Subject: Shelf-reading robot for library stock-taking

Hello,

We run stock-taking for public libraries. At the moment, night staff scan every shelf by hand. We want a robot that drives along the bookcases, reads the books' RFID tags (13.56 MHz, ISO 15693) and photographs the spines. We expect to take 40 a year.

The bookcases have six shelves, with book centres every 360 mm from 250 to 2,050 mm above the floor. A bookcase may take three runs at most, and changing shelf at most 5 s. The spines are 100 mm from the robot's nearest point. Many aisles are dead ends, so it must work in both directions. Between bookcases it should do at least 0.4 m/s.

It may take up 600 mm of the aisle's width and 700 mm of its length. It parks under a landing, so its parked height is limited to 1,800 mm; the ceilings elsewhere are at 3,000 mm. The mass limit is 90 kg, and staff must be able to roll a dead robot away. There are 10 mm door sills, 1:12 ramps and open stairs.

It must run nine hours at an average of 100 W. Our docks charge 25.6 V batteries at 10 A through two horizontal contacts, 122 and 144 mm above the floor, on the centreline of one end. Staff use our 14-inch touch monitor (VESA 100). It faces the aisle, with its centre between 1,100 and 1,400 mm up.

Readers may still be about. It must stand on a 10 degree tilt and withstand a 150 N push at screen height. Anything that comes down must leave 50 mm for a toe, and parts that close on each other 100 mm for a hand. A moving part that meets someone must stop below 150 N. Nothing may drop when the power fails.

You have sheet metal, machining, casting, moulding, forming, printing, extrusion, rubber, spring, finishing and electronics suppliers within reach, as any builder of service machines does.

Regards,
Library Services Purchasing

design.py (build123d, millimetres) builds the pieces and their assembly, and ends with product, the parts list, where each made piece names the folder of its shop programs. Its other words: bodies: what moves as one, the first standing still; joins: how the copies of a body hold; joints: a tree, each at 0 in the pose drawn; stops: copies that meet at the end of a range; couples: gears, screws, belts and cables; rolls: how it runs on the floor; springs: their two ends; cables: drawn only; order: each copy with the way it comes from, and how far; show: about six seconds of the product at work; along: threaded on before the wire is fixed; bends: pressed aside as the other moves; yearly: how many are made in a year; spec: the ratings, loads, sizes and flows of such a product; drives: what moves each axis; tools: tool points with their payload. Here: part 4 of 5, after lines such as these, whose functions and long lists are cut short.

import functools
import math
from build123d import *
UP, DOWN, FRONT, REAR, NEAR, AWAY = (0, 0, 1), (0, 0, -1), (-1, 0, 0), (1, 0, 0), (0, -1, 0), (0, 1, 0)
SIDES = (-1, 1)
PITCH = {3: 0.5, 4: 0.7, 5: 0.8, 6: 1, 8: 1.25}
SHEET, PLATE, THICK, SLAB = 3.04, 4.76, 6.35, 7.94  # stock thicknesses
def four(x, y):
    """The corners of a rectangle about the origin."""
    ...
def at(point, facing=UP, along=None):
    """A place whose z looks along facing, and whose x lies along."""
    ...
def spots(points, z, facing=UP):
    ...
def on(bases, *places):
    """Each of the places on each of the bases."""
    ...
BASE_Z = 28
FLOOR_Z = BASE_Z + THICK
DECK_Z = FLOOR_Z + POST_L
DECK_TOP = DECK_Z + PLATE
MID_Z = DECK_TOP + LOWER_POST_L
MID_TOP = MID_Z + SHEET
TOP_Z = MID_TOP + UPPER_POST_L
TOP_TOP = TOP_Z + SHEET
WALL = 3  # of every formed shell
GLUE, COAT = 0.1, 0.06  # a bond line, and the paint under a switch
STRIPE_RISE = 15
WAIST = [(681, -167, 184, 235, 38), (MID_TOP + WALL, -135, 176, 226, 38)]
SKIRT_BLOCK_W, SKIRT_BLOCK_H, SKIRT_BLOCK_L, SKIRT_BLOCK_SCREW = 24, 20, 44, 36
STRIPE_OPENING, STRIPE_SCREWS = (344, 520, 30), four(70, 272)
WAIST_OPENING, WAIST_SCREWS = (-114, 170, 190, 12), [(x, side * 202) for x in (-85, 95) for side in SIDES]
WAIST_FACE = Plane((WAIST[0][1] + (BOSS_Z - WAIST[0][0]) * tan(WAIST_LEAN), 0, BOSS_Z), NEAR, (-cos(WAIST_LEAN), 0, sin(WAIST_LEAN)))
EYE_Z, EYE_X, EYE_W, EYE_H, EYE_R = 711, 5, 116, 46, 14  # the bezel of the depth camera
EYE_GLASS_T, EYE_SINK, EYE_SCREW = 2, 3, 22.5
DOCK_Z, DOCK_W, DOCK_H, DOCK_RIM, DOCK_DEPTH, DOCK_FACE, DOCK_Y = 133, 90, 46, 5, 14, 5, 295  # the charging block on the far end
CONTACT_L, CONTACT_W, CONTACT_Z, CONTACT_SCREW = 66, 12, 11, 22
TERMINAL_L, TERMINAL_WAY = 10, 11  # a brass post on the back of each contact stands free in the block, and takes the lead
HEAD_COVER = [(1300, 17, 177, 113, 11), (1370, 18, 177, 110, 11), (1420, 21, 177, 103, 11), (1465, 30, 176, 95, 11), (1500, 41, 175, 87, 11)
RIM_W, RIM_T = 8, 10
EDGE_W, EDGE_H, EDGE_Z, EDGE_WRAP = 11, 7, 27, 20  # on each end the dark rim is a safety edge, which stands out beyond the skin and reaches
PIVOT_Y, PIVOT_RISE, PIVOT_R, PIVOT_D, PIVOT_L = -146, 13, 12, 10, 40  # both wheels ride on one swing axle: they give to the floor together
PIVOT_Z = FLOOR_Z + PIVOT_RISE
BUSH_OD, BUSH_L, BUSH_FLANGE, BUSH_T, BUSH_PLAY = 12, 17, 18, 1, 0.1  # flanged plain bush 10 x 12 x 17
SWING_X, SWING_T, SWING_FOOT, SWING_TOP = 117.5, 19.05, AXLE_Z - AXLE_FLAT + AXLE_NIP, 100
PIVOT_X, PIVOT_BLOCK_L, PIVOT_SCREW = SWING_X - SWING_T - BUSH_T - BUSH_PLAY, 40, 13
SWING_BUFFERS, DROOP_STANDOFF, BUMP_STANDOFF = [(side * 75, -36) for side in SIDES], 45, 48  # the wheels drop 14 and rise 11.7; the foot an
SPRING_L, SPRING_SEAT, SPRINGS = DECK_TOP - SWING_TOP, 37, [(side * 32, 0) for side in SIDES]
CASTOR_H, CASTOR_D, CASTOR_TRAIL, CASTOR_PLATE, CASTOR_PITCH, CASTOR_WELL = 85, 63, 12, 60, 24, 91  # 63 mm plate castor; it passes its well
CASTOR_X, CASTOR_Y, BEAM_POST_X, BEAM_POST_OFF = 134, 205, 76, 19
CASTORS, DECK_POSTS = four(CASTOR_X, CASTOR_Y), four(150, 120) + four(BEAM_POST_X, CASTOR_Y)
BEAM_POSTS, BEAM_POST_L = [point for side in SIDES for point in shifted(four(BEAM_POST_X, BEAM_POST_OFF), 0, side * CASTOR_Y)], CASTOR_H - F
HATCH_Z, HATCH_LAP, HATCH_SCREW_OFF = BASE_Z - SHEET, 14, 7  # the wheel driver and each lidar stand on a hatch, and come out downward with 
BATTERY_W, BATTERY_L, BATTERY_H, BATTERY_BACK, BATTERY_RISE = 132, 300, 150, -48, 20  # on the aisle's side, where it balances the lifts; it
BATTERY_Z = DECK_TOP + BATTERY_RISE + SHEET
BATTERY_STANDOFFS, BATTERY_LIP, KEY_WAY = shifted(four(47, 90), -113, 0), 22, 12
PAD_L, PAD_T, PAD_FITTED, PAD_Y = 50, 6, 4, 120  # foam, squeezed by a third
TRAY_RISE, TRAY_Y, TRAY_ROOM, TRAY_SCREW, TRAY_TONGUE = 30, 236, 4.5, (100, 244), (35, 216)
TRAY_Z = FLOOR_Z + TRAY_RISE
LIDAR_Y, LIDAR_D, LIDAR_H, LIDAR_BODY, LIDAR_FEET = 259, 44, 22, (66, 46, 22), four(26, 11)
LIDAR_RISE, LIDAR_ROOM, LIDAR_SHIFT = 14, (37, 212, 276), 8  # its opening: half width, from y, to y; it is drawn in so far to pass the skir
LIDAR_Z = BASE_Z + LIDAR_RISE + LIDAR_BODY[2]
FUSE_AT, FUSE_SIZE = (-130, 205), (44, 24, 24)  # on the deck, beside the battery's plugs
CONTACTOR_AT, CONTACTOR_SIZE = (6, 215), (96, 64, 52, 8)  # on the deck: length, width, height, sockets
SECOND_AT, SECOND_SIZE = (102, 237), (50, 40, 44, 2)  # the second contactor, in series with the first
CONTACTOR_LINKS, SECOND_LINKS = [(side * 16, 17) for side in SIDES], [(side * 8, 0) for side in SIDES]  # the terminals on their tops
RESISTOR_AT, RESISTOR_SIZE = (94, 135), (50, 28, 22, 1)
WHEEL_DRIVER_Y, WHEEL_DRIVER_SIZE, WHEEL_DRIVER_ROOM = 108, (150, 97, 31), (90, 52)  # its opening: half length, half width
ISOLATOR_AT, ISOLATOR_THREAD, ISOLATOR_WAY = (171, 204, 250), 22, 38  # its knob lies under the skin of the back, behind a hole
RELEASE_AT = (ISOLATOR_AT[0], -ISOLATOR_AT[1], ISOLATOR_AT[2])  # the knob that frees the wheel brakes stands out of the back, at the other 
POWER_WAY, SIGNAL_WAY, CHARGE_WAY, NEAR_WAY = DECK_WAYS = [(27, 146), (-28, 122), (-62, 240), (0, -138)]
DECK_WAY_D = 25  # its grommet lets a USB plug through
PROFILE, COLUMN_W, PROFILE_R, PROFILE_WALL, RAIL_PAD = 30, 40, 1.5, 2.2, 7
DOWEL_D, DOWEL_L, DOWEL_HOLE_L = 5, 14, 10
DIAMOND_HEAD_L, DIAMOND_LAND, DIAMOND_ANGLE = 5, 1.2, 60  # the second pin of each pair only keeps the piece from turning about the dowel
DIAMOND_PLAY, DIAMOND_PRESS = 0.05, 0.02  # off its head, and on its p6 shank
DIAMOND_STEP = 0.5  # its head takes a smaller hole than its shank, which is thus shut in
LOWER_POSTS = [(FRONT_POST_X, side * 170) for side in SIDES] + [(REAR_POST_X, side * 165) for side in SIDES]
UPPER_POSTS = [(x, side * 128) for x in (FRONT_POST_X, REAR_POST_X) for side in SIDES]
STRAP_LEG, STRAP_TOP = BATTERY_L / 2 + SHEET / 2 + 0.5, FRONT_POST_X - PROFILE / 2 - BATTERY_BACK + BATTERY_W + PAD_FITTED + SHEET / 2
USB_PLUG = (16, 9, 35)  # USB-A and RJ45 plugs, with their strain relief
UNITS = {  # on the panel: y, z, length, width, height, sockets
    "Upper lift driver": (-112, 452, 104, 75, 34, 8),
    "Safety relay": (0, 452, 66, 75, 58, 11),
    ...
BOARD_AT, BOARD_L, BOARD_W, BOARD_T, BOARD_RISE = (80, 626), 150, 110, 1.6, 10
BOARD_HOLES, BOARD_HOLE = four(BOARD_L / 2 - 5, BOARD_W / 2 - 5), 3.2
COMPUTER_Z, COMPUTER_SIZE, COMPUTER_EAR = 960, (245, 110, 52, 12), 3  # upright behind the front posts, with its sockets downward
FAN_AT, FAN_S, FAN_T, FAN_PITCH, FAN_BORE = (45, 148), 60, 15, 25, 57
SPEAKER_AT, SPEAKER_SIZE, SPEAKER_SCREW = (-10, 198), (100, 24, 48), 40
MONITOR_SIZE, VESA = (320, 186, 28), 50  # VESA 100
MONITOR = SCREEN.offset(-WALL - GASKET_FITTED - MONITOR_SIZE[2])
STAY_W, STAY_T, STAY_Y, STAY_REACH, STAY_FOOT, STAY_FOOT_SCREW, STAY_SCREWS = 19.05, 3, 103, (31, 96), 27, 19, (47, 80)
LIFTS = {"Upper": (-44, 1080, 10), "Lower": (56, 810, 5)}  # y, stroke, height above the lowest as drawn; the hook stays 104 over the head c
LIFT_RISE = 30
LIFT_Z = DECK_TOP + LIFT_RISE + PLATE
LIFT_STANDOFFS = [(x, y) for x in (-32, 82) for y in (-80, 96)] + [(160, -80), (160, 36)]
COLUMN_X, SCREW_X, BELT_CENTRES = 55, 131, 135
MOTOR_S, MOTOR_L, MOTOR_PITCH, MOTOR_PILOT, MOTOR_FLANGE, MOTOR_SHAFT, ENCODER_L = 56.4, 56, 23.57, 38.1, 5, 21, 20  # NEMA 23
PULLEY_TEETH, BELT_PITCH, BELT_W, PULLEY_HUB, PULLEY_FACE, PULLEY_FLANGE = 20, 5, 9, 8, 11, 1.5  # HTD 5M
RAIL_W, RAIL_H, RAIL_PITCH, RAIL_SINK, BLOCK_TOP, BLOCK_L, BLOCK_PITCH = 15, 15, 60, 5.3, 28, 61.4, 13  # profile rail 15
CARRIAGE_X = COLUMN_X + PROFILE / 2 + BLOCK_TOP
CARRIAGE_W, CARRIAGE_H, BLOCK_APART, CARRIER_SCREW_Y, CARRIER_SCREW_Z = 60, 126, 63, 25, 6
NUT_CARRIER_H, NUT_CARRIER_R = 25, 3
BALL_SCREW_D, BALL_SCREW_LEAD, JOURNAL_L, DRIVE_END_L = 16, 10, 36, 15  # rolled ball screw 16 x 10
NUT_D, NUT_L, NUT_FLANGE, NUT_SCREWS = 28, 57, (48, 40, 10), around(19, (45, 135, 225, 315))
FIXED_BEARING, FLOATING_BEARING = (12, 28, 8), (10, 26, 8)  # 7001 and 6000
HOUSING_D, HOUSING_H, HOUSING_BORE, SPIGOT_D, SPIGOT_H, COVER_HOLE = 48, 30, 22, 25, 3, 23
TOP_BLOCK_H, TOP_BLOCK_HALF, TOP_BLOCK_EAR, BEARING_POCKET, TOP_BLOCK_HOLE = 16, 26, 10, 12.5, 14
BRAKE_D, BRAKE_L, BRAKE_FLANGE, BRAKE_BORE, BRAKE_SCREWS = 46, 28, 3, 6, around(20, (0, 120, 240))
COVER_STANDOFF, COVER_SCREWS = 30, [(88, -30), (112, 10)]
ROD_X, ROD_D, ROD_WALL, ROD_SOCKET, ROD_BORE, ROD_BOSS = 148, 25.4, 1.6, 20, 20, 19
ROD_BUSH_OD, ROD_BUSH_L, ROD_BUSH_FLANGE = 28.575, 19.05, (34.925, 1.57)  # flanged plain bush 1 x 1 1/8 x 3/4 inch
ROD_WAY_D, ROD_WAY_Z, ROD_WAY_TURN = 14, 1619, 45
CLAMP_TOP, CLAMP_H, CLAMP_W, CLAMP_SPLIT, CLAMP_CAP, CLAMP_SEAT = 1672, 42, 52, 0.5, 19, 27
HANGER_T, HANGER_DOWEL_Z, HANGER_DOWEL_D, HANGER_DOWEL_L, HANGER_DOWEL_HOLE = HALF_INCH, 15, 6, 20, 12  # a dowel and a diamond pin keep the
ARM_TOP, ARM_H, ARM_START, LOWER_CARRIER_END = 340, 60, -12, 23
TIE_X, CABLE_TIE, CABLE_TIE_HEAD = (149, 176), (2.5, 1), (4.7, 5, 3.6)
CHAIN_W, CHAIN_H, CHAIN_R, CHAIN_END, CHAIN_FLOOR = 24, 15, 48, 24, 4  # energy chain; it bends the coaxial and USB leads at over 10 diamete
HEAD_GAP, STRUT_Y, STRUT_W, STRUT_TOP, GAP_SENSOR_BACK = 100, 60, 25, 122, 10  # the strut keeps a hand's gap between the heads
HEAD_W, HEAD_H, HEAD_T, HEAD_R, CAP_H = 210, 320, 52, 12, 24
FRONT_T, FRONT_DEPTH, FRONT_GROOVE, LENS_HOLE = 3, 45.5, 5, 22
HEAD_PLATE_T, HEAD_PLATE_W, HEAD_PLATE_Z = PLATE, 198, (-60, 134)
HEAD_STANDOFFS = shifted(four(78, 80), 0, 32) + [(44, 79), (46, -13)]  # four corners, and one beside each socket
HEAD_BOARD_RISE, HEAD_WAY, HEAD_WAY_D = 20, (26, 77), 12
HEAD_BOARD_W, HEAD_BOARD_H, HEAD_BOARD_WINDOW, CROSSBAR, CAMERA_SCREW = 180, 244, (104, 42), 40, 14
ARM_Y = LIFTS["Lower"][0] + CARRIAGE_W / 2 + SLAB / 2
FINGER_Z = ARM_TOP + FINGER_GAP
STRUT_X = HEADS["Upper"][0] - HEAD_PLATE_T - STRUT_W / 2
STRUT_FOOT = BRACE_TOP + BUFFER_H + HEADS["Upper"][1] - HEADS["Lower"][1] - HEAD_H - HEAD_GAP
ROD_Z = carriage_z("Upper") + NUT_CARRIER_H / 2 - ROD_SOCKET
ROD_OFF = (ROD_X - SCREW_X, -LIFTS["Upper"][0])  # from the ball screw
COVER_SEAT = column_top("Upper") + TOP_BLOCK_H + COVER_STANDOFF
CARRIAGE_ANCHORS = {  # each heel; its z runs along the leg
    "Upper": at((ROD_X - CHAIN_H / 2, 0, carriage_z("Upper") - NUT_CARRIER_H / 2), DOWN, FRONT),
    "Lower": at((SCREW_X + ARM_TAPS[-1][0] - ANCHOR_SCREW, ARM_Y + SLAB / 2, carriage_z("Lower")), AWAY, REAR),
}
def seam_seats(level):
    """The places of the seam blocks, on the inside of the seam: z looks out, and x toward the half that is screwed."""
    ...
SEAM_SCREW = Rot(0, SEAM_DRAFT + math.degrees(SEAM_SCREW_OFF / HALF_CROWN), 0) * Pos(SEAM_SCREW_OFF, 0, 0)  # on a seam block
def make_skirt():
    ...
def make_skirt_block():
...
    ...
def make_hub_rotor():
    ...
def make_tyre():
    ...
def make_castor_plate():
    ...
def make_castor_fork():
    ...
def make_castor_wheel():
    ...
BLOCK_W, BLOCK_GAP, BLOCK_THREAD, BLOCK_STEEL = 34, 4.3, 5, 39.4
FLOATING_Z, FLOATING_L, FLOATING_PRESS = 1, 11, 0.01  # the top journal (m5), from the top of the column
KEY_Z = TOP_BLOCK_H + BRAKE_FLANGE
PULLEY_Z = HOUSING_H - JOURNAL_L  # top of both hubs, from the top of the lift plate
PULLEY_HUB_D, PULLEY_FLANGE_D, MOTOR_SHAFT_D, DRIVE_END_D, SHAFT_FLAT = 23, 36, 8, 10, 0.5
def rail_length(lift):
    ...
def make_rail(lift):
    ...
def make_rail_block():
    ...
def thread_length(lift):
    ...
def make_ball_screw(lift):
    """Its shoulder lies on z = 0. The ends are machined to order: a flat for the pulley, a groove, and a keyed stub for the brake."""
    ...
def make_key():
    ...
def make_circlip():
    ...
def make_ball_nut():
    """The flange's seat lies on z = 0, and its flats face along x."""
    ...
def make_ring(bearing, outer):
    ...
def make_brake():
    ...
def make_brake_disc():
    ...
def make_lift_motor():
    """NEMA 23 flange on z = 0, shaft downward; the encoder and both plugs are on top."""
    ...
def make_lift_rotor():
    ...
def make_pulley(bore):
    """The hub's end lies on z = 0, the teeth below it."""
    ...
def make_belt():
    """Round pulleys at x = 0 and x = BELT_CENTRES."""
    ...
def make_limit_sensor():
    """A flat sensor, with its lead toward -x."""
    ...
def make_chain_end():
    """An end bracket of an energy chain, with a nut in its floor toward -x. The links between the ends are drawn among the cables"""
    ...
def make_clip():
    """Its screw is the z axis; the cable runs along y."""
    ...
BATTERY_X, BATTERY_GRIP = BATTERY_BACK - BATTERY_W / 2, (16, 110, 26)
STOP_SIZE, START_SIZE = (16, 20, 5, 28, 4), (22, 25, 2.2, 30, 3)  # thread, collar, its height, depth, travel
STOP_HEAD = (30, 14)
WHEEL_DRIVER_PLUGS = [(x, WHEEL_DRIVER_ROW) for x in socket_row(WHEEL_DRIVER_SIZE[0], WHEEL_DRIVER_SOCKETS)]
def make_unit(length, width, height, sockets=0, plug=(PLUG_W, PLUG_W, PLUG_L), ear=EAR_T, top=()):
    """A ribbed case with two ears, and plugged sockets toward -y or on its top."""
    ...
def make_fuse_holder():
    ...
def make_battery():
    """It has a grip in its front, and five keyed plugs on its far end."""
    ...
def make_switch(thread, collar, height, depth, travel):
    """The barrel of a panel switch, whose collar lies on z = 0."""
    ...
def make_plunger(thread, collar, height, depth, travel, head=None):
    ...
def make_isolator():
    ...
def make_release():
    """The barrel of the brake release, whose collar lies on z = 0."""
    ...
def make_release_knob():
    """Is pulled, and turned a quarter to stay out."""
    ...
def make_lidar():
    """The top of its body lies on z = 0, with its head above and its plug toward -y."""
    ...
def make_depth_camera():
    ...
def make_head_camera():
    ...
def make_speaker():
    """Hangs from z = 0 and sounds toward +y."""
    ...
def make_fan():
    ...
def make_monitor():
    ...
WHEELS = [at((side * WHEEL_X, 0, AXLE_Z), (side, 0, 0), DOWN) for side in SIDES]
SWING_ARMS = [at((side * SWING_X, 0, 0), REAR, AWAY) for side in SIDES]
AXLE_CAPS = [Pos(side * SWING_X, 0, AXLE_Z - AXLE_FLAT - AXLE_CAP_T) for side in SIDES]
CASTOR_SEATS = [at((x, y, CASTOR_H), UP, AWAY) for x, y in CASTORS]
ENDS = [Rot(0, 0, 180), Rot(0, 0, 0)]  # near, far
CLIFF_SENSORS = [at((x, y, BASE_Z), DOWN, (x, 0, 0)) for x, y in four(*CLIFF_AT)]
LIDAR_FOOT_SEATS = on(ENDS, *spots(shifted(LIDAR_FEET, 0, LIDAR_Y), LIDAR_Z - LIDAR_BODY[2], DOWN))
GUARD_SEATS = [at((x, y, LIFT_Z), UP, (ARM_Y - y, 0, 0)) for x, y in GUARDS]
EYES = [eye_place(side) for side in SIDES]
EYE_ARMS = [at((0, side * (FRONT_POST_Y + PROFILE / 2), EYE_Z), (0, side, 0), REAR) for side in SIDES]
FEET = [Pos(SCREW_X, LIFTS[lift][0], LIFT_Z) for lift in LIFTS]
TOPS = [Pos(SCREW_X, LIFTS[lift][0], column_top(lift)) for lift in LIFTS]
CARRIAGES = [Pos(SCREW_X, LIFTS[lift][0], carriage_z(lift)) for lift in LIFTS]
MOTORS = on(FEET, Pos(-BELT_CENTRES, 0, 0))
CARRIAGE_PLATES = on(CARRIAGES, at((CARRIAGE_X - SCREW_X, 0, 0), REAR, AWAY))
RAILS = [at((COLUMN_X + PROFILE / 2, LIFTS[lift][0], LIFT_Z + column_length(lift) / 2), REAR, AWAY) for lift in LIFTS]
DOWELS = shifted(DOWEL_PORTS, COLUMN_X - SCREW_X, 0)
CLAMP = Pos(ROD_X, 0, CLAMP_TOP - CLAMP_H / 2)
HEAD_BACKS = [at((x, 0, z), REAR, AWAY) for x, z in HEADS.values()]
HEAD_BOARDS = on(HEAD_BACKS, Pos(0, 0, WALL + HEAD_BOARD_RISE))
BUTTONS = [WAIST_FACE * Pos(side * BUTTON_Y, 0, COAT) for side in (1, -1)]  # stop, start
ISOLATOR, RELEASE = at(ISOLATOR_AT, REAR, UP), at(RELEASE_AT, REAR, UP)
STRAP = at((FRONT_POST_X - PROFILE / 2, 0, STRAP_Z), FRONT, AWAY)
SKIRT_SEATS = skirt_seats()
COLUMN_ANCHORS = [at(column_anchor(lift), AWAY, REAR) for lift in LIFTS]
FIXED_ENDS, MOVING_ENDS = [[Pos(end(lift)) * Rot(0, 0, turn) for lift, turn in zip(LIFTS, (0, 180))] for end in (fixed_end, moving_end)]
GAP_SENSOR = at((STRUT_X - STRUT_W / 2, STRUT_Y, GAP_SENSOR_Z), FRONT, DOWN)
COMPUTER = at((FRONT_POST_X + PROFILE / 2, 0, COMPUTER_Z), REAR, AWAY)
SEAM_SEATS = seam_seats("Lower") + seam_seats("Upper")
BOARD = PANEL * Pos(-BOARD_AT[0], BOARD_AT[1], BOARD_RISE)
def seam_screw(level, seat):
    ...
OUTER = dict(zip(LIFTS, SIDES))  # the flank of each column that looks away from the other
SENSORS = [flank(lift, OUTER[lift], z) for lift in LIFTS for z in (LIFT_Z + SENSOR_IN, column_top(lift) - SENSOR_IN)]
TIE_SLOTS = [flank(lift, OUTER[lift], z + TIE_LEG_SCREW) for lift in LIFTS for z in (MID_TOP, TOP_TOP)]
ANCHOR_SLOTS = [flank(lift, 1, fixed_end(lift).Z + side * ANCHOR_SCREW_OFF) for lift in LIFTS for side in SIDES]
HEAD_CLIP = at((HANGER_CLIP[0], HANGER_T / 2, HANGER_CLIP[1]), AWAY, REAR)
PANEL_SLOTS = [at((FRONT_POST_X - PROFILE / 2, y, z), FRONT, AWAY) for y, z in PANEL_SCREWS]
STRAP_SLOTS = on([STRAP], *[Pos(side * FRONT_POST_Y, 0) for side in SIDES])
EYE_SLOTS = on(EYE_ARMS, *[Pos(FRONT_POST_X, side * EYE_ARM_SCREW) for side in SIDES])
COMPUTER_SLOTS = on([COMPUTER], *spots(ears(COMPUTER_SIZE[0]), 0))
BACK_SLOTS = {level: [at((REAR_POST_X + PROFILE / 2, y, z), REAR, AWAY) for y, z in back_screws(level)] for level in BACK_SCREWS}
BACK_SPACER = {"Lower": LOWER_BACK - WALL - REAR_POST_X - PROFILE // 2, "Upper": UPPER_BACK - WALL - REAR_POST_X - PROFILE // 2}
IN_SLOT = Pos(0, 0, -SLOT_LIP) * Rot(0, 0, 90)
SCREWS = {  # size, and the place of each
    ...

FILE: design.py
    "Camera arm screw": ("ISO7380 M4x10", on(EYE_SLOTS, Pos(0, 0, PLATE))),
    "Fan screw": ("ISO7380 M4x22", spots(FAN_SCREWS, MID_Z - FAN_T, DOWN)),
    "Speaker screw": ("ISO10642 M4x8", spots(SPEAKER_SCREWS, MID_TOP)),
    "Tie slot screw": ("ISO7380 M4x8", on(TIE_SLOTS, Pos(0, 0, SHEET))),
    "Tie foot screw": ("ISO7380 M4x10", [Pos(x, y, z + SHEET) for x, y in TIE_FEET for z in (MID_TOP, TOP_TOP)]),
    "Stay screw": ("ISO7380 M4x10", spots(STAY_FOOT_SCREWS, TOP_TOP + STAY_T)),
    "Stand screw": ("ISO7380 M5x10", spots(STAND_FEET, TOP_Z, DOWN)),
    "Monitor screw": ("ISO7380 M4x8", on([MONITOR.location], *spots(four(VESA, VESA), -SHEET, DOWN))),
    "Lower back screw": ("ISO7380 M4x8", on(BACK_SLOTS["Lower"], Pos(0, 0, BACK_SPACER["Lower"] + WALL))),
    "Upper back screw": ("ISO7380 M4x8", on(BACK_SLOTS["Upper"], Pos(0, 0, BACK_SPACER["Upper"] + WALL))),
    "Seam screw": ("ISO7380 M4x8", [seam_screw(level, seat) for level in ("Lower", "Upper") for seat in seam_seats(level)]),
    "Waist screw": ("ISO7380 M4x10", spots(WAIST_SCREWS, WAIST[1][0])),
    "Depth camera screw": ("ISO7380 M3x8", on(EYE_ARMS, *[at((EYE_X + side * EYE_SCREW, 0, 0), DOWN) for side in SIDES])),
    "Console screw": ("ISO7380 M4x10", CONSOLE_SCREWS),
    "Cover screw": ("ISO10642 M4x14", spots(COVER_SCREWS, HEAD_COVER[-1][0])),
}

STANDOFFS = {  # thread, length, grams, and the place of each
    "Tray standoff": (4, TRAY_RISE, 10.8, spots(four(*TRAY_SCREW), FLOOR_Z)),
    "Droop standoff": (4, DROOP_STANDOFF, 16.2, spots(SWING_BUFFERS, FLOOR_Z)),
    "Bump standoff": (4, BUMP_STANDOFF, 17.3, spots(SWING_BUFFERS, DECK_Z, DOWN)),
    "Lidar standoff": (3, LIDAR_RISE, 3.1, LIDAR_FOOT_SEATS),
    "Battery standoff": (4, BATTERY_RISE, 7.2, spots(BATTERY_STANDOFFS, DECK_TOP)),
    "Stripe standoff": (4, STRIPE_RISE, 5.4, spots(STRIPE_SCREWS, DECK_TOP)),
    "Lift standoff": (5, LIFT_RISE, 14, spots(LIFT_STANDOFFS, DECK_TOP)),
    "Cover standoff": (4, COVER_STANDOFF, 10.8, spots(COVER_SCREWS, COVER_SEAT - COVER_STANDOFF)),
    "Board standoff": (3, BOARD_RISE, 2.2, on([BOARD], *spots(BOARD_HOLES, -BOARD_RISE))),
    "Antenna standoff": (3, HEAD_BOARD_RISE, 4.4, on(HEAD_BACKS, *spots(HEAD_STANDOFFS, WALL))),
}
PLACES = {  # of every piece with more than one copy; of most pairs, the aisle's, the near or the upper one is first
    **{name: row[-1] for name, row in (SCREWS | STANDOFFS).items()},
    "Post": spots(DECK_POSTS, FLOOR_Z),
    "Beam post": spots(BEAM_POSTS, FLOOR_Z),
    "Castor beam": [Pos(0, side * CASTOR_Y, CASTOR_H) for side in SIDES],
    "Pivot block": [at((side * PIVOT_X, PIVOT_Y, PIVOT_Z), REAR, AWAY) for side in SIDES],
    "Pivot pin": [at((side * (PIVOT_X - SWING_T / 2), PIVOT_Y, PIVOT_Z), (side, 0, 0)) for side in SIDES],
    "Pivot bush": [at((side * (SWING_X - SWING_T / 2), PIVOT_Y, PIVOT_Z), (-side, 0, 0)) for side in SIDES],
    "Swing arm": SWING_ARMS,
    "Axle cap": AXLE_CAPS,
    "Spring cap": [Pos(0, 0, SWING_TOP - PLATE), Pos(0, 0, DECK_TOP)],
    "Wheel spring": spots(SPRINGS, SWING_TOP),
    "Wheel buffer": spots(SWING_BUFFERS, FLOOR_Z + DROOP_STANDOFF) + spots(SWING_BUFFERS, DECK_Z - BUMP_STANDOFF, DOWN),
    **dict.fromkeys(("Hub stator", "Hub rotor", "Tyre"), WHEELS),
    **dict.fromkeys(("Castor plate", "Castor fork", "Castor wheel"), CASTOR_SEATS),
    "Safety edge": on(ENDS, Pos(0, 0, EDGE_Z)),
    "Cliff sensor": CLIFF_SENSORS,
    "Isolator bracket": [at((x, y, DECK_TOP), UP, FRONT) for x, y, _ in (ISOLATOR_AT, RELEASE_AT)],
    "Battery pad": on([STRAP], *[Pos(side * PAD_Y, 0, STRAP_TOP - SHEET / 2 - PAD_T) for side in SIDES]),
    "Skirt block": SKIRT_SEATS,
    "Skirt insert": on(SKIRT_SEATS, Pos(-SKIRT_BLOCK_SCREW, 0, -0.2)),
    "Lidar tray": on(ENDS, Pos(0, 0, TRAY_Z)),
    "Lidar": on(ENDS, Pos(0, LIDAR_Y, LIDAR_Z)),
    "Lidar hatch": on(ENDS, Pos(0, 0, HATCH_Z)),
    "Charging contact": [DOCK * Pos(0, side * CONTACT_Z) for side in SIDES],
    "Contact washer": on([DOCK], *spots(CONTACT_SCREWS, -DOCK_FACE, DOWN)),
    "Terminal post": on([DOCK], *spots(TERMINALS, 0, DOWN)),
    "Terminal washer": on([DOCK], *spots(TERMINALS, -TERMINAL_L, DOWN)),
    "Standoff nut": spots(LIFT_STANDOFFS, DECK_Z, DOWN),
    "Mid deck nut": spots(WAIST_SCREWS + TIE_FEET, MID_Z, DOWN) + spots(FAN_SCREWS, MID_TOP),
    "Top deck nut": spots(TIE_FEET + STAY_FOOT_SCREWS, TOP_Z, DOWN),
    "Stand nut": spots(STAND_FEET, TOP_TOP + SHEET),
    "Stay nut": on(CONSOLE_SCREWS[::2] + CONSOLE_SCREWS[1::2], at((0, 0, -WALL - STAY_T), DOWN)),
    "Deck grommet": spots(DECK_WAYS, DECK_Z),
    "Head grommet": on(HEAD_BACKS, Pos(*HEAD_WAY, -HEAD_PLATE_T)),
    "Lower post": spots(LOWER_POSTS, DECK_TOP),
    "Upper post": spots(UPPER_POSTS, MID_TOP),
    "Lower post nut": on(PANEL_SLOTS + STRAP_SLOTS + EYE_SLOTS + BACK_SLOTS["Lower"], IN_SLOT),
    "Upper post nut": on(COMPUTER_SLOTS + BACK_SLOTS["Upper"], IN_SLOT),
    "Column nut": on(SENSORS + TIE_SLOTS + ANCHOR_SLOTS, IN_SLOT),
    "Lower spacer": BACK_SLOTS["Lower"],
    "Upper spacer": BACK_SLOTS["Upper"],
    "Column tie": [at((COLUMN_X, LIFTS[lift][0] + side * COLUMN_W / 2, z), UP, (0, side, 0)) for lift, side in OUTER.items() for z in (MID_TOP, TOP_TOP)],
    "Console stay": [Pos(0, side * STAY_Y, TOP_TOP) for side in SIDES],
    "Fan": [Pos(FAN_AT[0], side * FAN_AT[1], MID_Z) for side in SIDES],
    "Speaker": [Pos(SPEAKER_AT[0], side * SPEAKER_AT[1], MID_Z) * end for side, end in zip(SIDES, ENDS)],
    "Seam block": SEAM_SEATS,
    "Seam insert": on(SEAM_SEATS, SEAM_SCREW * Pos(0, 0, -0.2)),
    "Camera window": on(EYES, Pos(0, 0, -EYE_SINK - EYE_GLASS_T)),
    "Camera arm": EYE_ARMS,
    "Depth camera": on(EYE_ARMS, Pos(EYE_X, 0, PLATE)),
    "Rail block": [place for plate in CARRIAGE_PLATES for place in on([plate], *[Pos(0, side * BLOCK_APART / 2, -BLOCK_TOP) for side in SIDES])],
    "Carriage plate": CARRIAGE_PLATES,
    "Carrier shim": on(CARRIAGE_PLATES, Pos(0, 0, SLAB)),
    "Ball nut": on(CARRIAGES, Pos(0, 0, -NUT_CARRIER_H / 2)),
    "Bearing housing": FEET,
    "Bearing cover": on(FEET, Pos(0, 0, HOUSING_H)),
    **dict.fromkeys(("Fixed inner ring", "Fixed outer ring"), on(FEET, *[Pos(0, 0, HOUSING_H - k * FIXED_BEARING[2]) for k in (1, 2)])),
    "Lock nut": on(FEET, at((0, 0, HOUSING_H - 2 * FIXED_BEARING[2]), DOWN)),
    **dict.fromkeys(("Floating inner ring", "Floating outer ring"), on(TOPS, Pos(0, 0, FLOATING_Z))),
    "Circlip": on(TOPS, Pos(0, 0, FLOATING_Z + FLOATING_BEARING[2])),
    "Key": on(TOPS, Pos(BRAKE_BORE / 2 - 0.2, 0, KEY_Z)),
    **dict.fromkeys(("Brake", "Brake disc"), on(TOPS, Pos(0, 0, TOP_BLOCK_H))),
    **dict.fromkeys(("Lift motor", "Lift rotor"), MOTORS),
    "Nut bar": on(MOTORS, *[Pos(0, side * MOTOR_PITCH, -2 * PLATE) for side in SIDES]),
    "Dowel": on(FEET, at((*DOWELS[0], -PLATE))),
    "Diamond pin": on(FEET, at((*DOWELS[1], -PLATE), UP, Vector(DOWELS[0]) - Vector(DOWELS[1]))),
    "Hanger dowel": [CLAMP * at((CLAMP_SEAT - HANGER_DOWEL_L / 2, 0, -HANGER_DOWEL_Z), REAR)],
    "Hanger diamond pin": [CLAMP * at((CLAMP_SEAT - HANGER_DOWEL_L / 2, 0, HANGER_DOWEL_Z), REAR, DOWN)],
    **dict.fromkeys(("Guard bar", "Slot brush"), GUARD_SEATS),
    "Motor pulley": on(MOTORS, Pos(0, 0, PULLEY_Z)),
    "Screw pulley": on(FEET, Pos(0, 0, PULLEY_Z)),
    "Belt": on(MOTORS, Pos(0, 0, PULLEY_Z - PULLEY_HUB - PULLEY_FLANGE - PULLEY_FACE / 2)),
    "Lift buffer": [place for foot, top in zip(FEET, TOPS) for place in (foot * Pos(CARRIAGE_X - SCREW_X, 0, 0), top * at((CARRIAGE_X - SCREW_X, 0, 0), DOWN))],
    "Limit sensor": SENSORS,
    "Carriage anchor": list(CARRIAGE_ANCHORS.values()),
    "Chain fixed end": FIXED_ENDS,
    "Chain moving end": MOVING_ENDS,
    "Cable tie": [Pos(x, ARM_Y, FINGER_Z) for x in TIE_X],
    **dict.fromkeys(("Head plate", "Head housing"), HEAD_BACKS),
    "Head cap": on(HEAD_BACKS, at((0, -HEAD_H / 2, 0), AWAY, FRONT), at((0, HEAD_H / 2, 0), NEAR, REAR)),
    "Head front": on(HEAD_BACKS, Pos(0, 0, FRONT_DEPTH)),
    "Head cleat": on(HEAD_BACKS, *on(CLEAT_SCREWS, Pos(0, 0, -WALL))),
    "Antenna board": HEAD_BOARDS,
    "Head camera": on(HEAD_BOARDS, Pos(0, 0, BOARD_T)),
}


def copies(name, piece):
    return [place * piece for place in PLACES[name]]


def screws(name):
    return copies(name, make_screw(SCREWS[name][0]))


def standoffs(name):
    return copies(name, make_standoff(*STANDOFFS[name][:2]))


def unit(name):
    y, z, *size = UNITS[name]
    return PANEL * Pos(-y, z) * make_unit(*size)


if __name__ == "__main__":
    assembly = Compound(children=[
        Pos(0, 0, BASE_Z) * make_base_plate(),  # Base plate-1
        Pos(0, 0, BASE_Z - RIM_T) * make_bumper_rim(),  # Bumper rim-1
        *copies("Post", make_post()),  # Post
        *copies("Safety edge", make_safety_edge()),  # Safety edge
        *copies("Cliff sensor", make_limit_sensor()),  # Cliff sensor
        *copies("Pivot block", make_pivot_block()),  # Pivot block
        *copies("Pivot pin", make_dowel(PIVOT_D, PIVOT_L)),  # Pivot pin
        *copies("Pivot bush", make_flanged_bush(PIVOT_D + BUSH_PLAY, BUSH_OD, BUSH_L, (BUSH_FLANGE, BUSH_T))),  # Pivot bush
        *copies("Swing arm", make_swing_arm()),  # Swing arm
        Pos(0, 0, SWING_TOP) * make_axle_plate(),  # Axle plate-1
        *copies("Axle cap", make_axle_cap()),  # Axle cap
        *copies("Spring cap", make_spring_cap()),  # Spring cap
        *copies("Wheel spring", make_wheel_spring()),  # Wheel spring
        *copies("Wheel buffer", make_buffer()),  # Wheel buffer
        *copies("Hub stator", make_hub_stator()),  # Hub stator
        *copies("Hub rotor", make_hub_rotor()),  # Hub rotor
        *copies("Tyre", make_tyre()),  # Tyre
        *copies("Beam post", make_beam_post()),  # Beam post
        *copies("Castor beam", make_castor_beam()),  # Castor beam
        *copies("Castor plate", make_castor_plate()),  # Castor plate
        *copies("Castor fork", make_castor_fork()),  # Castor fork
        *copies("Castor wheel", make_castor_wheel()),  # Castor wheel
        BATTERY_TRAY * make_battery_tray(),  # Battery tray-1
        Pos(BATTERY_X, 0, BATTERY_Z) * make_battery(),  # Battery-1
        *copies("Battery pad", make_battery_pad()),  # Battery pad
        STRAP * make_battery_strap(),  # Battery strap-1
        Pos(*FUSE_AT, DECK_TOP) * make_fuse_holder(),  # Main fuse-1
        Pos(*CONTACTOR_AT, DECK_TOP) * make_unit(*CONTACTOR_SIZE, top=CONTACTOR_LINKS),  # Contactor-1
        Pos(*SECOND_AT, DECK_TOP) * make_unit(*SECOND_SIZE, top=SECOND_LINKS),  # Second contactor-1
        at((*RESISTOR_AT, DECK_TOP), UP, FRONT) * make_unit(*RESISTOR_SIZE),  # Precharge resistor-1
        Pos(0, 0, HATCH_Z) * make_driver_hatch(),  # Driver hatch-1
        Pos(0, WHEEL_DRIVER_Y, BASE_Z) * make_unit(*WHEEL_DRIVER_SIZE, top=WHEEL_DRIVER_PLUGS),  # Wheel driver-1
        *copies("Lidar hatch", make_lidar_hatch()),  # Lidar hatch
        *copies("Lidar tray", make_lidar_tray()),  # Lidar tray
        *copies("Lidar", make_lidar()),  # Lidar
        DOCK * make_charging_block(),  # Charging block-1
        *copies("Charging contact", make_charging_contact()),  # Charging contact
        *copies("Isolator bracket", make_isolator_bracket()),  # Isolator bracket
        ISOLATOR * make_isolator(),  # Isolator-1
        ISOLATOR * at((0, 0, -SHEET), DOWN) * hex_nut(ISOLATOR_THREAD, 26, 3),  # Isolator nut-1
        RELEASE * make_release(),  # Brake release-1
        RELEASE * make_release_knob(),  # Release knob-1
        RELEASE * at((0, 0, -SHEET), DOWN) * hex_nut(ISOLATOR_THREAD, 26, 3),  # Release nut-1
        Pos(0, 0, DECK_Z) * make_base_deck(),  # Base deck-1
        *copies("Deck grommet", make_grommet(DECK_WAY_D, PLATE)),  # Deck grommet

        *copies("Lower post", make_lower_post()),  # Lower post
        *copies("Upper post", make_upper_post()),  # Upper post
        Pos(0, 0, MID_Z) * make_mid_deck(),  # Mid deck-1
        Pos(0, 0, TOP_Z) * make_top_deck(),  # Top deck-1
        *copies("Column tie", make_column_tie()),  # Column tie
        *copies("Console stay", make_console_stay()),  # Console stay
        Pos(0, 0, TOP_TOP) * make_screen_stand(),  # Screen stand-1
        *copies("Camera arm", make_camera_arm()),  # Camera arm
        PANEL * make_electronics_panel(),  # Electronics panel-1
        unit("Upper lift driver"),  # Upper lift driver-1
        unit("Lower lift driver"),  # Lower lift driver-1
        unit("Safety relay"),  # Safety relay-1
        unit("Control computer"),  # Control computer-1
        unit("Reader"),  # Reader-1
        BOARD * make_power_board(),  # Power board-1
        COMPUTER * make_unit(*COMPUTER_SIZE, USB_PLUG, COMPUTER_EAR),  # Main computer-1
        *copies("Fan", make_fan()),  # Fan
        *copies("Speaker", make_speaker()),  # Speaker
        MONITOR * make_monitor(),  # Monitor-1
        MONITOR * Pos(0, 0, MONITOR_SIZE[2]) * make_screen_gasket(),  # Screen gasket-1

        Pos(0, 0, LIFT_Z - PLATE) * make_lift_plate(),  # Lift plate-1
        Pos(COLUMN_X, LIFTS["Upper"][0], LIFT_Z) * make_upper_column(),  # Upper column-1
        Pos(COLUMN_X, LIFTS["Lower"][0], LIFT_Z) * make_lower_column(),  # Lower column-1
        *copies("Dowel", make_dowel()),  # Dowel
        *copies("Diamond pin", make_diamond_pin()),  # Diamond pin
        *copies("Guard bar", make_guard_bar()),  # Guard bar
        *copies("Slot brush", make_brush()),  # Slot brush
        RAILS[0] * make_rail("Upper"),  # Upper rail-1
        RAILS[1] * make_rail("Lower"),  # Lower rail-1
        *copies("Rail block", make_rail_block()),  # Rail block
        *copies("Carriage plate", make_carriage_plate()),  # Carriage plate
        *copies("Carrier shim", make_carrier_shim()),  # Carrier shim
        CARRIAGES[0] * make_upper_carrier(),  # Upper carrier-1
        CARRIAGES[1] * make_lower_carrier(),  # Lower carrier-1
        FEET[0] * Pos(0, 0, HOUSING_H) * make_ball_screw("Upper"),  # Upper ball screw-1
        FEET[1] * Pos(0, 0, HOUSING_H) * make_ball_screw("Lower"),  # Lower ball screw-1
        *copies("Ball nut", make_ball_nut()),  # Ball nut
        *copies("Bearing housing", make_bearing_housing()),  # Bearing housing
        *copies("Bearing cover", make_bearing_cover()),  # Bearing cover
        *copies("Fixed inner ring", make_ring(FIXED_BEARING, outer=False)),  # Fixed inner ring
        *copies("Fixed outer ring", make_ring(FIXED_BEARING, outer=True)),  # Fixed outer ring
        *copies("Lock nut", make_lock_nut(FIXED_BEARING[0])),  # Lock nut
        *copies("Floating inner ring", make_ring(FLOATING_BEARING, outer=False)),  # Floating inner ring
        *copies("Floating outer ring", make_ring(FLOATING_BEARING, outer=True)),  # Floating outer ring
        *copies("Circlip", make_circlip()),  # Circlip
        *copies("Key", make_key()),  # Key
        TOPS[0] * make_upper_top_block(),  # Upper top block-1
        TOPS[1] * make_lower_top_block(),  # Lower top block-1
        *copies("Brake", make_brake()),  # Brake
        *copies("Brake disc", make_brake_disc()),  # Brake disc
        *copies("Lift motor", make_lift_motor()),  # Lift motor
        *copies("Lift rotor", make_lift_rotor()),  # Lift rotor
        *copies("Nut bar", make_nut_bar()),  # Nut bar
        *copies("Motor pulley", make_pulley(MOTOR_SHAFT_D)),  # Motor pulley
        *copies("Screw pulley", make_pulley(DRIVE_END_D)),  # Screw pulley
        *copies("Belt", make_belt()),  # Belt
        *copies("Lift buffer", make_buffer()),  # Lift buffer
        *copies("Limit sensor", make_limit_sensor()),  # Limit sensor
        *copies("Carriage anchor", make_carriage_anchor()),  # Carriage anchor
        COLUMN_ANCHORS[0] * make_upper_anchor(),  # Upper anchor-1
        COLUMN_ANCHORS[1] * make_lower_anchor(),  # Lower anchor-1
        *copies("Chain fixed end", make_chain_end()),  # Chain fixed end
        *copies("Chain moving end", make_chain_end()),  # Chain moving end
        HEAD_CLIP * make_clip(),  # Head clip-1
        *copies("Cable tie", make_cable_tie()),  # Cable tie
        Pos(ROD_X, 0, ROD_Z) * make_mast_rod(),  # Mast rod-1
        Pos(ROD_X, 0, CLAMP_TOP) * make_rod_plug(),  # Rod plug-1

        Pos(ROD_X, 0, ROD_WAY_Z) * Rot(0, 0, ROD_WAY_TURN) * make_rod_grommet(),  # Rod grommet-1
        TOPS[0] * Pos(*ROD_OFF, TOP_BLOCK_H) * make_flanged_bush(ROD_D + 0.15, ROD_BUSH_OD, ROD_BUSH_L, ROD_BUSH_FLANGE),  # Rod bush-1
        CLAMP * make_clamp_seat(),  # Clamp seat-1
        CLAMP * Rot(0, 0, 180) * make_clamp_cap(),  # Clamp cap-1
        Plane.XZ * make_hanger(),  # Hanger-1
        *copies("Hanger dowel", make_dowel(HANGER_DOWEL_D, HANGER_DOWEL_L)),  # Hanger dowel
        *copies("Hanger diamond pin", make_diamond_pin(HANGER_DOWEL_D, HANGER_DOWEL_L, HANGER_DOWEL_L / 2)),  # Hanger diamond pin
        Plane.XZ.offset(-ARM_Y) * make_lower_arm(),  # Lower arm-1
        Pos(0, 0, ARM_TOP) * make_head_brace(),  # Head brace-1
        Plane.XZ.offset(-STRUT_Y) * make_stop_strut(),  # Stop strut-1
        at((STRUT_X, STRUT_Y, STRUT_FOOT), DOWN) * make_buffer(),  # Strut buffer-1
        GAP_SENSOR * make_limit_sensor(),  # Gap sensor-1

        *copies("Head plate", make_head_plate()),  # Head plate
        *copies("Head housing", make_head_housing()),  # Head housing
        *copies("Head grommet", make_grommet(HEAD_WAY_D, HEAD_PLATE_T + WALL)),  # Head grommet
        *copies("Head cap", make_head_cap()),  # Head cap
        *copies("Head front", make_head_front()),  # Head front
        *copies("Head cleat", make_head_cleat()),  # Head cleat
        *copies("Antenna board", make_antenna_board()),  # Antenna board
        *copies("Head camera", make_head_camera()),  # Head camera

        make_skirt(),  # Skirt-1
        *copies("Skirt block", make_skirt_block()),  # Skirt block
        make_stripe(),  # Stripe-1
        make_lower_front_shell(),  # Lower front shell-1
        make_lower_rear_shell(),  # Lower rear shell-1
        make_waist(),  # Waist-1
        WAIST_FACE * Pos(0, 0, GLUE) * make_boss(),  # Boss-1
        make_upper_front_shell(),  # Upper front shell-1
        make_upper_rear_shell(),  # Upper rear shell-1
        make_console(),  # Console-1
        make_head_cover(),  # Head cover-1
        *copies("Seam block", make_seam_block()),  # Seam block
        EYES[0] * make_near_bezel(),  # Near bezel-1
        EYES[1] * make_far_bezel(),  # Far bezel-1
        *copies("Camera window", make_camera_window()),  # Camera window
        *copies("Depth camera", make_depth_camera()),  # Depth camera
        BUTTONS[0] * make_switch(*STOP_SIZE),  # Stop switch-1
        BUTTONS[0] * make_plunger(*STOP_SIZE, STOP_HEAD),  # Stop button-1
        BUTTONS[0] * at((0, 0, -WALL - COAT), DOWN) * hex_nut(STOP_SIZE[0], 19, 4),  # Stop nut-1
        BUTTONS[1] * make_switch(*START_SIZE),  # Start switch-1
        BUTTONS[1] * make_plunger(*START_SIZE),  # Start button-1
        BUTTONS[1] * at((0, 0, -WALL - COAT), DOWN) * hex_nut(START_SIZE[0], 25, 3),  # Start nut-1

        *copies("Seam insert", make_insert()),  # Seam insert
        *copies("Skirt insert", make_insert()),  # Skirt insert
        *copies("Standoff nut", hex_nut(5, 8, 2.7)),  # Standoff nut
        *copies("Mid deck nut", make_clinch_nut(4)),  # Mid deck nut
        *copies("Top deck nut", make_clinch_nut(4)),  # Top deck nut
        *copies("Stay nut", make_clinch_nut(4)),  # Stay nut
        *copies("Stand nut", make_clinch_nut(5)),  # Stand nut
        *copies("Contact washer", sleeve(*WAVE_WASHER)),  # Contact washer
        *copies("Terminal washer", sleeve(*WAVE_WASHER)),  # Terminal washer
        *copies("Terminal post", make_standoff(4, TERMINAL_L, SPACER_SIZE)),  # Terminal post
        *copies("Lower post nut", make_hammer_nut()),  # Lower post nut
        *copies("Upper post nut", make_hammer_nut()),  # Upper post nut
        *copies("Column nut", make_hammer_nut()),  # Column nut
        *copies("Lower spacer", make_standoff(4, BACK_SPACER["Lower"], SPACER_SIZE)),  # Lower spacer
        *copies("Upper spacer", make_standoff(4, BACK_SPACER["Upper"], SPACER_SIZE)),  # Upper spacer
        *standoffs("Tray standoff"),  # Tray standoff
        *standoffs("Droop standoff"),  # Droop standoff
        *standoffs("Bump standoff"),  # Bump standoff
        *standoffs("Lidar standoff"),  # Lidar standoff
        *standoffs("Battery standoff"),  # Battery standoff
        *standoffs("Stripe standoff"),  # Stripe standoff
        *standoffs("Lift standoff"),  # Lift standoff
        *standoffs("Cover standoff"),  # Cover standoff
        *standoffs("Board standoff"),  # Board standoff
        *standoffs("Antenna standoff"),  # Antenna standoff
        *screws("Post screw"),  # Post screw
        *screws("Deck screw"),  # Deck screw
        *screws("Beam post screw"),  # Beam post screw
        *screws("Beam screw"),  # Beam screw
        *screws("Pivot screw"),  # Pivot screw
        *screws("Axle plate screw"),  # Axle plate screw
        *screws("Axle screw"),  # Axle screw
        *screws("Spring seat screw"),  # Spring seat screw
        *screws("Spring cap screw"),  # Spring cap screw
        *screws("Castor screw"),  # Castor screw
        *screws("Driver hatch screw"),  # Driver hatch screw
        *screws("Lidar hatch screw"),  # Lidar hatch screw
        *screws("Cliff sensor screw"),  # Cliff sensor screw
        *screws("Strap screw"),  # Strap screw
        *screws("Battery tray screw"),  # Battery tray screw
        *screws("Wheel driver screw"),  # Wheel driver screw
        *screws("Contactor screw"),  # Contactor screw
        *screws("Resistor screw"),  # Resistor screw
        *screws("Bracket screw"),  # Bracket screw
        *screws("Skirt block screw"),  # Skirt block screw
        *screws("Fuse screw"),  # Fuse screw
        *screws("Skirt screw"),  # Skirt screw
        *screws("Tray screw"),  # Tray screw
        *screws("Lidar screw"),  # Lidar screw
        *screws("Contact screw"),  # Contact screw
        *screws("Terminal screw"),  # Terminal screw
        *screws("Stripe screw"),  # Stripe screw
        *screws("Lower post screw"),  # Lower post screw
        *screws("Mid deck screw"),  # Mid deck screw
        *screws("Upper post screw"),  # Upper post screw
        *screws("Lift plate screw"),  # Lift plate screw
        *screws("Column screw"),  # Column screw
        *screws("Upper rail screw"),  # Upper rail screw
        *screws("Lower rail screw"),  # Lower rail screw
        *screws("Block screw"),  # Block screw
        *screws("Carrier screw"),  # Carrier screw
        *screws("Ball nut screw"),  # Ball nut screw
        *screws("Housing screw"),  # Housing screw
        *screws("Motor screw"),  # Motor screw
        *screws("Motor pulley screw"),  # Motor pulley screw
        *screws("Screw pulley screw"),  # Screw pulley screw
        *screws("Top block screw"),  # Top block screw
        *screws("Brake screw"),  # Brake screw
        *screws("Sensor screw"),  # Sensor screw
        *screws("Anchor slot screw"),  # Anchor slot screw
        *screws("Upper anchor screw"),  # Upper anchor screw
        *screws("Lower anchor screw"),  # Lower anchor screw
        *screws("Fixed end screw"),  # Fixed end screw
        *screws("Moving end screw"),  # Moving end screw
        *screws("Guard foot screw"),  # Guard foot screw
        *screws("Guard top screw"),  # Guard top screw
        *screws("Gap sensor screw"),  # Gap sensor screw
        *screws("Head clip screw"),  # Head clip screw
        *screws("Rod key screw"),  # Rod key screw
        *screws("Rod screw"),  # Rod screw
        *screws("Arm screw"),  # Arm screw
        *screws("Clamp screw"),  # Clamp screw
        *screws("Hanger screw"),  # Hanger screw
        *screws("Upper head screw"),  # Upper head screw
        *screws("Lower head screw"),  # Lower head screw
        *screws("Strut screw"),  # Strut screw
        *screws("Brace screw"),  # Brace screw
        *screws("Antenna screw"),  # Antenna screw
        *screws("Head camera screw"),  # Head camera screw
        *screws("Cap screw"),  # Cap screw
        *screws("Cleat screw"),  # Cleat screw
        *screws("Unit screw"),  # Unit screw
        *screws("Board screw"),  # Board screw
        *screws("Panel screw"),  # Panel screw
        *screws("Computer screw"),  # Computer screw
        *screws("Camera arm screw"),  # Camera arm screw
        *screws("Fan screw"),  # Fan screw
        *screws("Speaker screw"),  # Speaker screw
        *screws("Tie slot screw"),  # Tie slot screw
        *screws("Tie foot screw"),  # Tie foot screw
        *screws("Stay screw"),  # Stay screw
        *screws("Stand screw"),  # Stand screw
        *screws("Monitor screw"),  # Monitor screw
        *screws("Lower back screw"),  # Lower back screw
        *screws("Upper back screw"),  # Upper back screw
        *screws("Seam screw"),  # Seam screw
        *screws("Waist screw"),  # Waist screw
        *screws("Depth camera screw"),  # Depth camera screw
        *screws("Console screw"),  # Console screw
        *screws("Cover screw"),  # Cover screw
    ])


# ================================================================ product
def every(*names):
    return [f"{name}-{k + 1}" for name in names for k in range(len(PLACES.get(name, [name])))]


def share(k, *names, of=2):
    """The copies that belong to the k-th of several like assemblies."""
    return [copy for name in names for copy in every(name)[k * len(every(name)) // of:(k + 1) * len(every(name)) // of]]


def xyz(vector):
    return [round(n, 3) for n in vector]


def point(place, *offset):
    return xyz((place * Pos(*offset)).position)


def made(names, material, finish):
    return {name: {"folder": name.lower().replace(" ", "_"), "material": material, "finish": finish} for name in names}


def bought(name, material, finish, grams, *threads, **more):
    return {"bought": name, "material": material, "finish": finish, "grams": grams, "threads": list(threads), **more}


def thread(d, start, end, male=False, pitch=None):
    return {"male": male, "d": d, "pitch": pitch or PITCH[d], "from": list(start), "to": list(end)}


def taps(d, points, z0, z1):
    return [thread(d, (x, y, z0), (x, y, z1)) for x, y in points]


def standoff_piece(size, length, grams, shape=None):
    flats, stud = shape or STANDOFF_SIZES[size]
    name = f"brass hexagon spacer with stud, M{size} x {length}, {flats} across flats"
    return bought(name, "brass", "brass", grams, thread(size, (0, 0, 0), (0, 0, -stud), True), thread(size, (0, 0, length), (0, 0, length - stud)))


def diamond_pin_piece(diameter, length, grams):
    name = f"diamond locating pin {diameter} x {length}, hardened, shank {diameter} p6, head {diameter - DIAMOND_STEP - DIAMOND_PLAY:g} with lands of {DIAMOND_LAND}"
    return bought(name, "steel", "ground steel", grams)


def pulley_piece(bore):
    name = f"timing pulley HTD 5M, 20 teeth, 9 mm belt, bore {bore}"
    return bought(name, "aluminium 6061", "aluminium", 33, thread(4, (bore / 2, 0, -PULLEY_HUB / 2), (PULLEY_HUB_D / 2, 0, -PULLEY_HUB / 2)))


def ball_screw_piece(lift):
    ends = thread(FIXED_BEARING[0], (0, 0, -JOURNAL_L), (0, 0, 1 - 2 * FIXED_BEARING[2]), True, 1)
    return bought(BALL_SCREW, "bearing steel", "bright steel", round(1.42 * thread_length(lift) + 50), thread(BALL_SCREW_D, (0, 0, 0), (0, 0, thread_length(lift)), True, BALL_SCREW_LEAD), ends)


HUB_MOTOR = "hub motor 24 V 150 W, 170 mm solid tyre, 5 N m, with Hall sensors, 4096-count encoder and spring-applied 4 N m brake with hand release by cable"  # it holds on a 1:12 ramp (2.8 N m), and its stop lifts no castor
CASTOR = "short-trail swivel castor for guided vehicles, top plate 60 x 60, 63 x 22 polyurethane, trail 12, 80 kg"
RAIL = "profile rail and carriage 15, standard, cut to length, 11.4 kN"
BALL_SCREW = "ball screw and nut 16 x 10, cut to length, ends machined, 10.8 kN"
LIFT_MOTOR = "closed-loop NEMA 23 stepper motor 24 V 4 A, 56 x 56, D shaft 8, 1.2 N m, 1000-line encoder"
BRAKE = "spring-applied brake 0.5 N m, 24 V 7 W, bore 6, 46 x 28, flange"
ANGULAR = "angular contact ball bearing 7001, 12 x 28 x 8, sealed"
STOP = "latching emergency stop switch 24 V 3 A, 2 NC, 30 mm mushroom, 16 mm hole"
START = "black stainless momentary push button switch 24 V 5 A, 22 mm hole"
ISOLATOR_NAME = "battery isolator switch 48 V 63 A, 22 mm panel hole"
RELEASE_NAME = "twist-lock pull control with two Bowden cables and a 24 V 1 A NC switch, 15 mm stroke, 22 mm panel hole"
ANODISED, WHITE, GREY = "aluminium", "white paint", "#55555b paint"
BUFFER = bought("rubber buffer 15 x 10, one stud M4 x 6", "rubber", "black rubber", 4.5, thread(4, (0, 0, 0), (0, 0, -BUFFER_STUD), True))
HAMMER_NUT = bought("hammer nut with spring ball, which stays where it is put, slot 6, M4, steel", "mild steel", "zinc steel", 1.2, thread(4, (0, 0, HAMMER_NECK), (0, 0, -HAMMER_T)))
LIFT_DRIVER = bought("closed-loop stepper driver 24 V 7 A, CAN, limit inputs, torque limit, two-channel safe torque off", "aluminium", "black paint", 250)
CHAIN = bought("energy chain 24 x 15, bend radius 48, cut to length, with both end brackets", "PA6", "black plastic", 6, thread(4, (-CHAIN_H / 2, 0, 0), (CHAIN_FLOOR - CHAIN_H / 2, 0, 0)))

PIECES = {
    **made(["Skirt", "Lower front shell", "Lower rear shell", "Upper front shell", "Upper rear shell"], "ABS", WHITE),
    **made(["Waist", "Console", "Head cover", "Near bezel", "Far bezel"], "ABS", GREY),
    **made(["Boss"], "PETG", GREY),
    **made(["Stripe"], "ABS", "#35203f paint"),
    **made(["Head housing", "Head cap", "Head cleat", "Seam block", "Skirt block"], "ABS", "white plastic"),
    **made(["Charging block"], "ABS", "#28282b plastic"),
    **made(["Camera window"], "acrylic", "#101014 plastic"),
    **made(["Head front"], "acrylic", "clear"),
    **made(["Screen gasket", "Battery pad"], "foam", "black foam"),
    **made(["Bumper rim"], "rubber", "black rubber"),
    **made(["Charging contact"], "brass C260", "nickel"),
    **made(["Base plate", "Driver hatch", "Lidar hatch"], "mild steel S235", "black paint"),
    **made(["Castor beam", "Battery strap", "Screen stand", "Console stay", "Column tie", "Lift plate", "Bearing cover"], "mild steel S235", "zinc steel"),
    **made(["Axle cap", "Spring cap", "Isolator bracket", "Nut bar", "Carriage anchor", "Upper anchor", "Lower anchor"], "mild steel S235", "zinc steel"),
    **made(["Base deck", "Mid deck", "Top deck", "Electronics panel", "Battery tray", "Camera arm"], "aluminium 5052-H32", ANODISED),
    **made(["Lidar tray"], "aluminium 5052-H32", WHITE),
    **made(["Head plate"], "aluminium 5052-H32", "black paint"),
    **made(["Lower post", "Upper post", "Upper column", "Lower column", "Guard bar"], "aluminium 6063-T6", ANODISED),
    **made(["Post", "Beam post", "Pivot block", "Swing arm", "Axle plate"], "aluminium 6061-T6", ANODISED),
    **made(["Carriage plate", "Upper carrier", "Lower carrier", "Upper top block", "Lower top block", "Bearing housing", "Clamp cap"], "aluminium 6061-T6", ANODISED),
    **made(["Clamp seat", "Hanger", "Lower arm", "Head brace", "Stop strut"], "aluminium 6061-T6", "black paint"),
    **made(["Carrier shim"], "stainless steel 304", "stainless steel"),
    **made(["Mast rod"], "stainless steel 304", "polished stainless steel"),
    **made(["Wheel spring"], "spring steel", "spring steel"),
    **made(["Power board"], "FR4", "green plastic"),
    **made(["Antenna board"], "FR4", "white plastic"),
    "Hub stator": bought(HUB_MOTOR, "steel", "bright steel", 1900),
    "Hub rotor": bought(HUB_MOTOR, "aluminium", "black paint", 1050),
    "Tyre": bought(HUB_MOTOR, "rubber", "black rubber", 400),
    "Castor plate": bought(CASTOR, "zinc steel", "zinc steel", 86),
    "Castor fork": bought(CASTOR, "zinc steel", "zinc steel", 110),
    "Castor wheel": bought(CASTOR, "TPU", "grey", 72),
    "Pivot bush": bought("flanged plain bush 10 x 12 x 17, flange 18, plastic", "acetal (POM)", "grey plastic", 1),
    "Safety edge": bought("pressure-sensitive safety edge 24 V, 11 x 7, 8.2 kohm end resistor, cut to length, self-adhesive", "rubber", "black rubber", 26),
    "Cliff sensor": bought("flat side-view photoelectric sensor 24 V, PNP, background suppression, switching at 50 mm", "PBT-GF30", "black plastic", 12),
    "Slot brush": bought("strip brush, back 4 x 3, nylon bristles 10 long, cut to length", "PA6", "black plastic", 22, flexible=True),
    "Cable tie": bought("cable tie 2.5 x 100, nylon, 80 N", "PA6", "black plastic", 0.2, flexible=True),
    "Rod plug": bought("ribbed flat plug for a 1 inch tube with a 1.6 mm wall", "LDPE", "grey plastic", 3),
    "Rod bush": bought("flanged plain bush 1 x 1 1/8 x 3/4 inch, plastic", "acetal (POM)", "grey plastic", 4.2),
    "Rod grommet": bought("open grommet for a 14 mm hole in a 1.6 mm wall", "rubber", "black rubber", 0.7),
    "Deck grommet": bought("open grommet for a 25 mm hole in 4.8 mm plate", "rubber", "black rubber", 1.8),
    "Head grommet": bought("open grommet for a 12 mm hole in 8 mm plate", "rubber", "black rubber", 1),
    "Wheel buffer": BUFFER,
    "Lift buffer": BUFFER,
    "Strut buffer": BUFFER,
    "Upper rail": bought(RAIL, "bearing steel", "ground steel", round(1.45 * rail_length("Upper"))),
    "Lower rail": bought(RAIL, "bearing steel", "ground steel", round(1.45 * rail_length("Lower"))),
    "Rail block": bought(RAIL, "bearing steel", "ground steel", 180, *taps(4, four(BLOCK_PITCH, BLOCK_PITCH), BLOCK_TOP, BLOCK_TOP - BLOCK_THREAD)),
    "Upper ball screw": ball_screw_piece("Upper"),
    "Lower ball screw": ball_screw_piece("Lower"),
    "Ball nut": bought(BALL_SCREW, "bearing steel", "grey steel", 241, thread(BALL_SCREW_D, (0, 0, -NUT_FLANGE[2]), (0, 0, NUT_L - NUT_FLANGE[2]), False, BALL_SCREW_LEAD)),
    "Fixed inner ring": bought(ANGULAR, "bearing steel", "bright steel", 7),
    "Fixed outer ring": bought(ANGULAR, "bearing steel", "bright steel", 14),
    "Floating inner ring": {"bought": "BEARING 6000"},
    "Floating outer ring": {"bought": "BEARING 6000"},
    "Lock nut": {"bought": "ISO10511 M12x1"},
    "Circlip": bought("shaft circlip DIN 471 10 x 1, groove 9.6 x 1.1", "spring steel", "black steel", 0.4, flexible=True),
    "Key": bought("round-ended key 2 x 2 x 8", "steel C45", "bright steel", 0.24),
    "Brake": bought(BRAKE, "mild steel S235", "zinc steel", 215),
    "Brake disc": bought(BRAKE, "steel hub, aluminium disc with linings", "black linings", 13),
    "Lift motor": bought(LIFT_MOTOR, "laminated steel", "black paint", 600),
    "Lift rotor": bought(LIFT_MOTOR, "steel", "ground steel", 200),
    "Motor pulley": pulley_piece(MOTOR_SHAFT_D),
    "Screw pulley": pulley_piece(DRIVE_END_D),
    "Belt": bought("timing belt round-tooth 5 mm, 9 wide, endless, 370 long, 74 teeth", "rubber", "black rubber", 11.3, flexible=True),
    "Limit sensor": bought("flat inductive proximity sensor 24 V, PNP NC, 4 mm range on aluminium as on steel", "PBT-GF30", "orange plastic", 12),
    "Gap sensor": bought("flat photoelectric sensor 24 V, PNP NC, background suppression, switching at 150 mm", "PBT-GF30", "black plastic", 12),
    "Chain fixed end": CHAIN,
    "Chain moving end": CHAIN,
    "Head clip": bought("nylon P-clip 7 mm, 10 wide, M4, black", "PA6", "black plastic", 0.7, flexible=True),
    "Battery": bought("lithium iron phosphate battery 25.6 V 50 Ah, 60 A, with protection board, thermistor, switched charging port and coulomb-counting gauge on CAN", "steel", "#20345c paint", 11000),
    "Main fuse": bought("bolt-down fuse holder with 40 A 58 V fuse", "PA6", "black plastic", 45),
    "Isolator": bought(ISOLATOR_NAME, "PA6", "red plastic", 55, thread(ISOLATOR_THREAD, (0, 0, 0), (0, 0, -12), True, 1)),
    "Isolator nut": bought(ISOLATOR_NAME, "brass", "nickel", 5, thread(ISOLATOR_THREAD, (0, 0, 0), (0, 0, 3), False, 1)),
    "Brake release": bought(RELEASE_NAME, "steel", "zinc steel", 85, thread(ISOLATOR_THREAD, (0, 0, 0), (0, 0, -12), True, 1)),
    "Release knob": bought(RELEASE_NAME, "PA6", "yellow plastic", 35),
    "Release nut": bought(RELEASE_NAME, "brass", "nickel", 5, thread(ISOLATOR_THREAD, (0, 0, 0), (0, 0, 3), False, 1)),
    "Contactor": bought("DC contactor 24 V 60 A with mirror contact and fused distribution terminals", "PA6", "grey plastic", 320),
    "Second contactor": bought("DC contactor 24 V 60 A with mirror contact", "PA6", "grey plastic", 150),
    "Precharge resistor": bought("aluminium-housed resistor 10 ohm 50 W with terminal cover", "aluminium", "aluminium", 45),
    "Wheel driver": bought("two-channel hub motor driver 24 V, 15 A rated and 30 A peak a channel, CAN with watchdog, two brake outputs, four stop inputs, two-channel safe torque off", "aluminium", "black paint", 430),
    "Upper lift driver": LIFT_DRIVER,
    "Lower lift driver": LIFT_DRIVER,
    "Safety relay": bought("configurable two-channel safety relay 24 V 3 W, with edge inputs, timed outputs, contactor feedback and monitored reset", "PA6", "yellow plastic", 220),
    "Control computer": bought("miniature control computer 5 V 5 W with CAN and Ethernet", "aluminium", "aluminium", 130),
    "Reader": bought("HF RFID reader 13.56 MHz, ISO 15693, 2 W, 12 V 15 W, Ethernet, two 50 ohm ports, two switched outputs", "aluminium", "aluminium", 420),
    "Main computer": bought("fanless computer 12 V 25 W, 8 GB, 256 GB, two Ethernet and seven USB ports, Wi-Fi and speaker outputs", "aluminium", "black paint", 950),
    "Monitor": bought("14 inch open-frame touch monitor, USB-C 12 V 8 W, VESA 100", "glass", "#17203a plastic", 1150, *taps(4, four(VESA, VESA), 0, 7)),
    "Lidar": bought("360 degree time-of-flight lidar 5 V 2 W, USB", "PC", "black plastic", 110, *taps(3, LIDAR_FEET, -LIDAR_BODY[2], 7 - LIDAR_BODY[2])),
    "Depth camera": bought("stereo depth camera 5 V 2 W, USB, 90 x 25 x 25", "aluminium", "dark grey paint", 72, *taps(3, [(side * EYE_SCREW, 0) for side in SIDES], 0, 4.5)),
    "Head camera": bought("camera module 5 V 1 W, USB, 8 megapixels, with lens", "aluminium", "black paint", 28, *taps(3, [(side * CAMERA_SCREW, 0) for side in SIDES], 0, 6)),
    "Speaker": bought("enclosed loudspeaker 8 ohm 3 W, 100 x 48 x 24", "ABS", "black plastic", 75, *taps(4, [(side * SPEAKER_SCREW, 0) for side in SIDES], 0, -6)),
    "Fan": bought("ball-bearing fan 12 V 1.6 W, 60 x 15, 28 m3/h", "PBT-GF30", "black plastic", 41),
    "Stop switch": bought(STOP, "PA6", "yellow plastic", 10, thread(STOP_SIZE[0], (0, 0, 0), (0, 0, -12), True, 1)),
    "Stop button": bought(STOP, "PA6", "red plastic", 6),
    "Stop nut": bought(STOP, "PA6", "grey plastic", 1.5, thread(STOP_SIZE[0], (0, 0, 0), (0, 0, 4), False, 1)),
    "Start switch": bought(START, "stainless steel 304", "blackened steel", 29, thread(START_SIZE[0], (0, 0, 0), (0, 0, -12), True, 1)),
    "Start button": bought(START, "stainless steel 304", "blackened steel", 4.8),
    "Start nut": bought(START, "brass", "nickel", 5, thread(START_SIZE[0], (0, 0, 0), (0, 0, 3), False, 1)),
    **dict.fromkeys(("Seam insert", "Skirt insert"), {"bought": "INSERT M4x6"}),
    "Dowel": {"bought": f"ISO2338 {DOWEL_D}x{DOWEL_L}"},
    "Hanger dowel": {"bought": f"ISO2338 {HANGER_DOWEL_D}x{HANGER_DOWEL_L}"},
    "Diamond pin": diamond_pin_piece(DOWEL_D, DOWEL_L, 1.8),
    "Hanger diamond pin": diamond_pin_piece(HANGER_DOWEL_D, HANGER_DOWEL_L, 3.4),
    "Pivot pin": {"bought": f"ISO2338 {PIVOT_D}x{PIVOT_L}"},
    "Standoff nut": {"bought": "ISO4035 M5"},
    **dict.fromkeys(("Mid deck nut", "Top deck nut", "Stay nut"), {"bought": "CLINCH M4"}),
    "Stand nut": {"bought": "CLINCH M5"},
    **dict.fromkeys(("Contact washer", "Terminal washer"), {"bought": "DIN137 M4"}),
    "Terminal post": standoff_piece(4, TERMINAL_L, 4.2, SPACER_SIZE),
    **dict.fromkeys(("Lower post nut", "Upper post nut", "Column nut"), HAMMER_NUT),
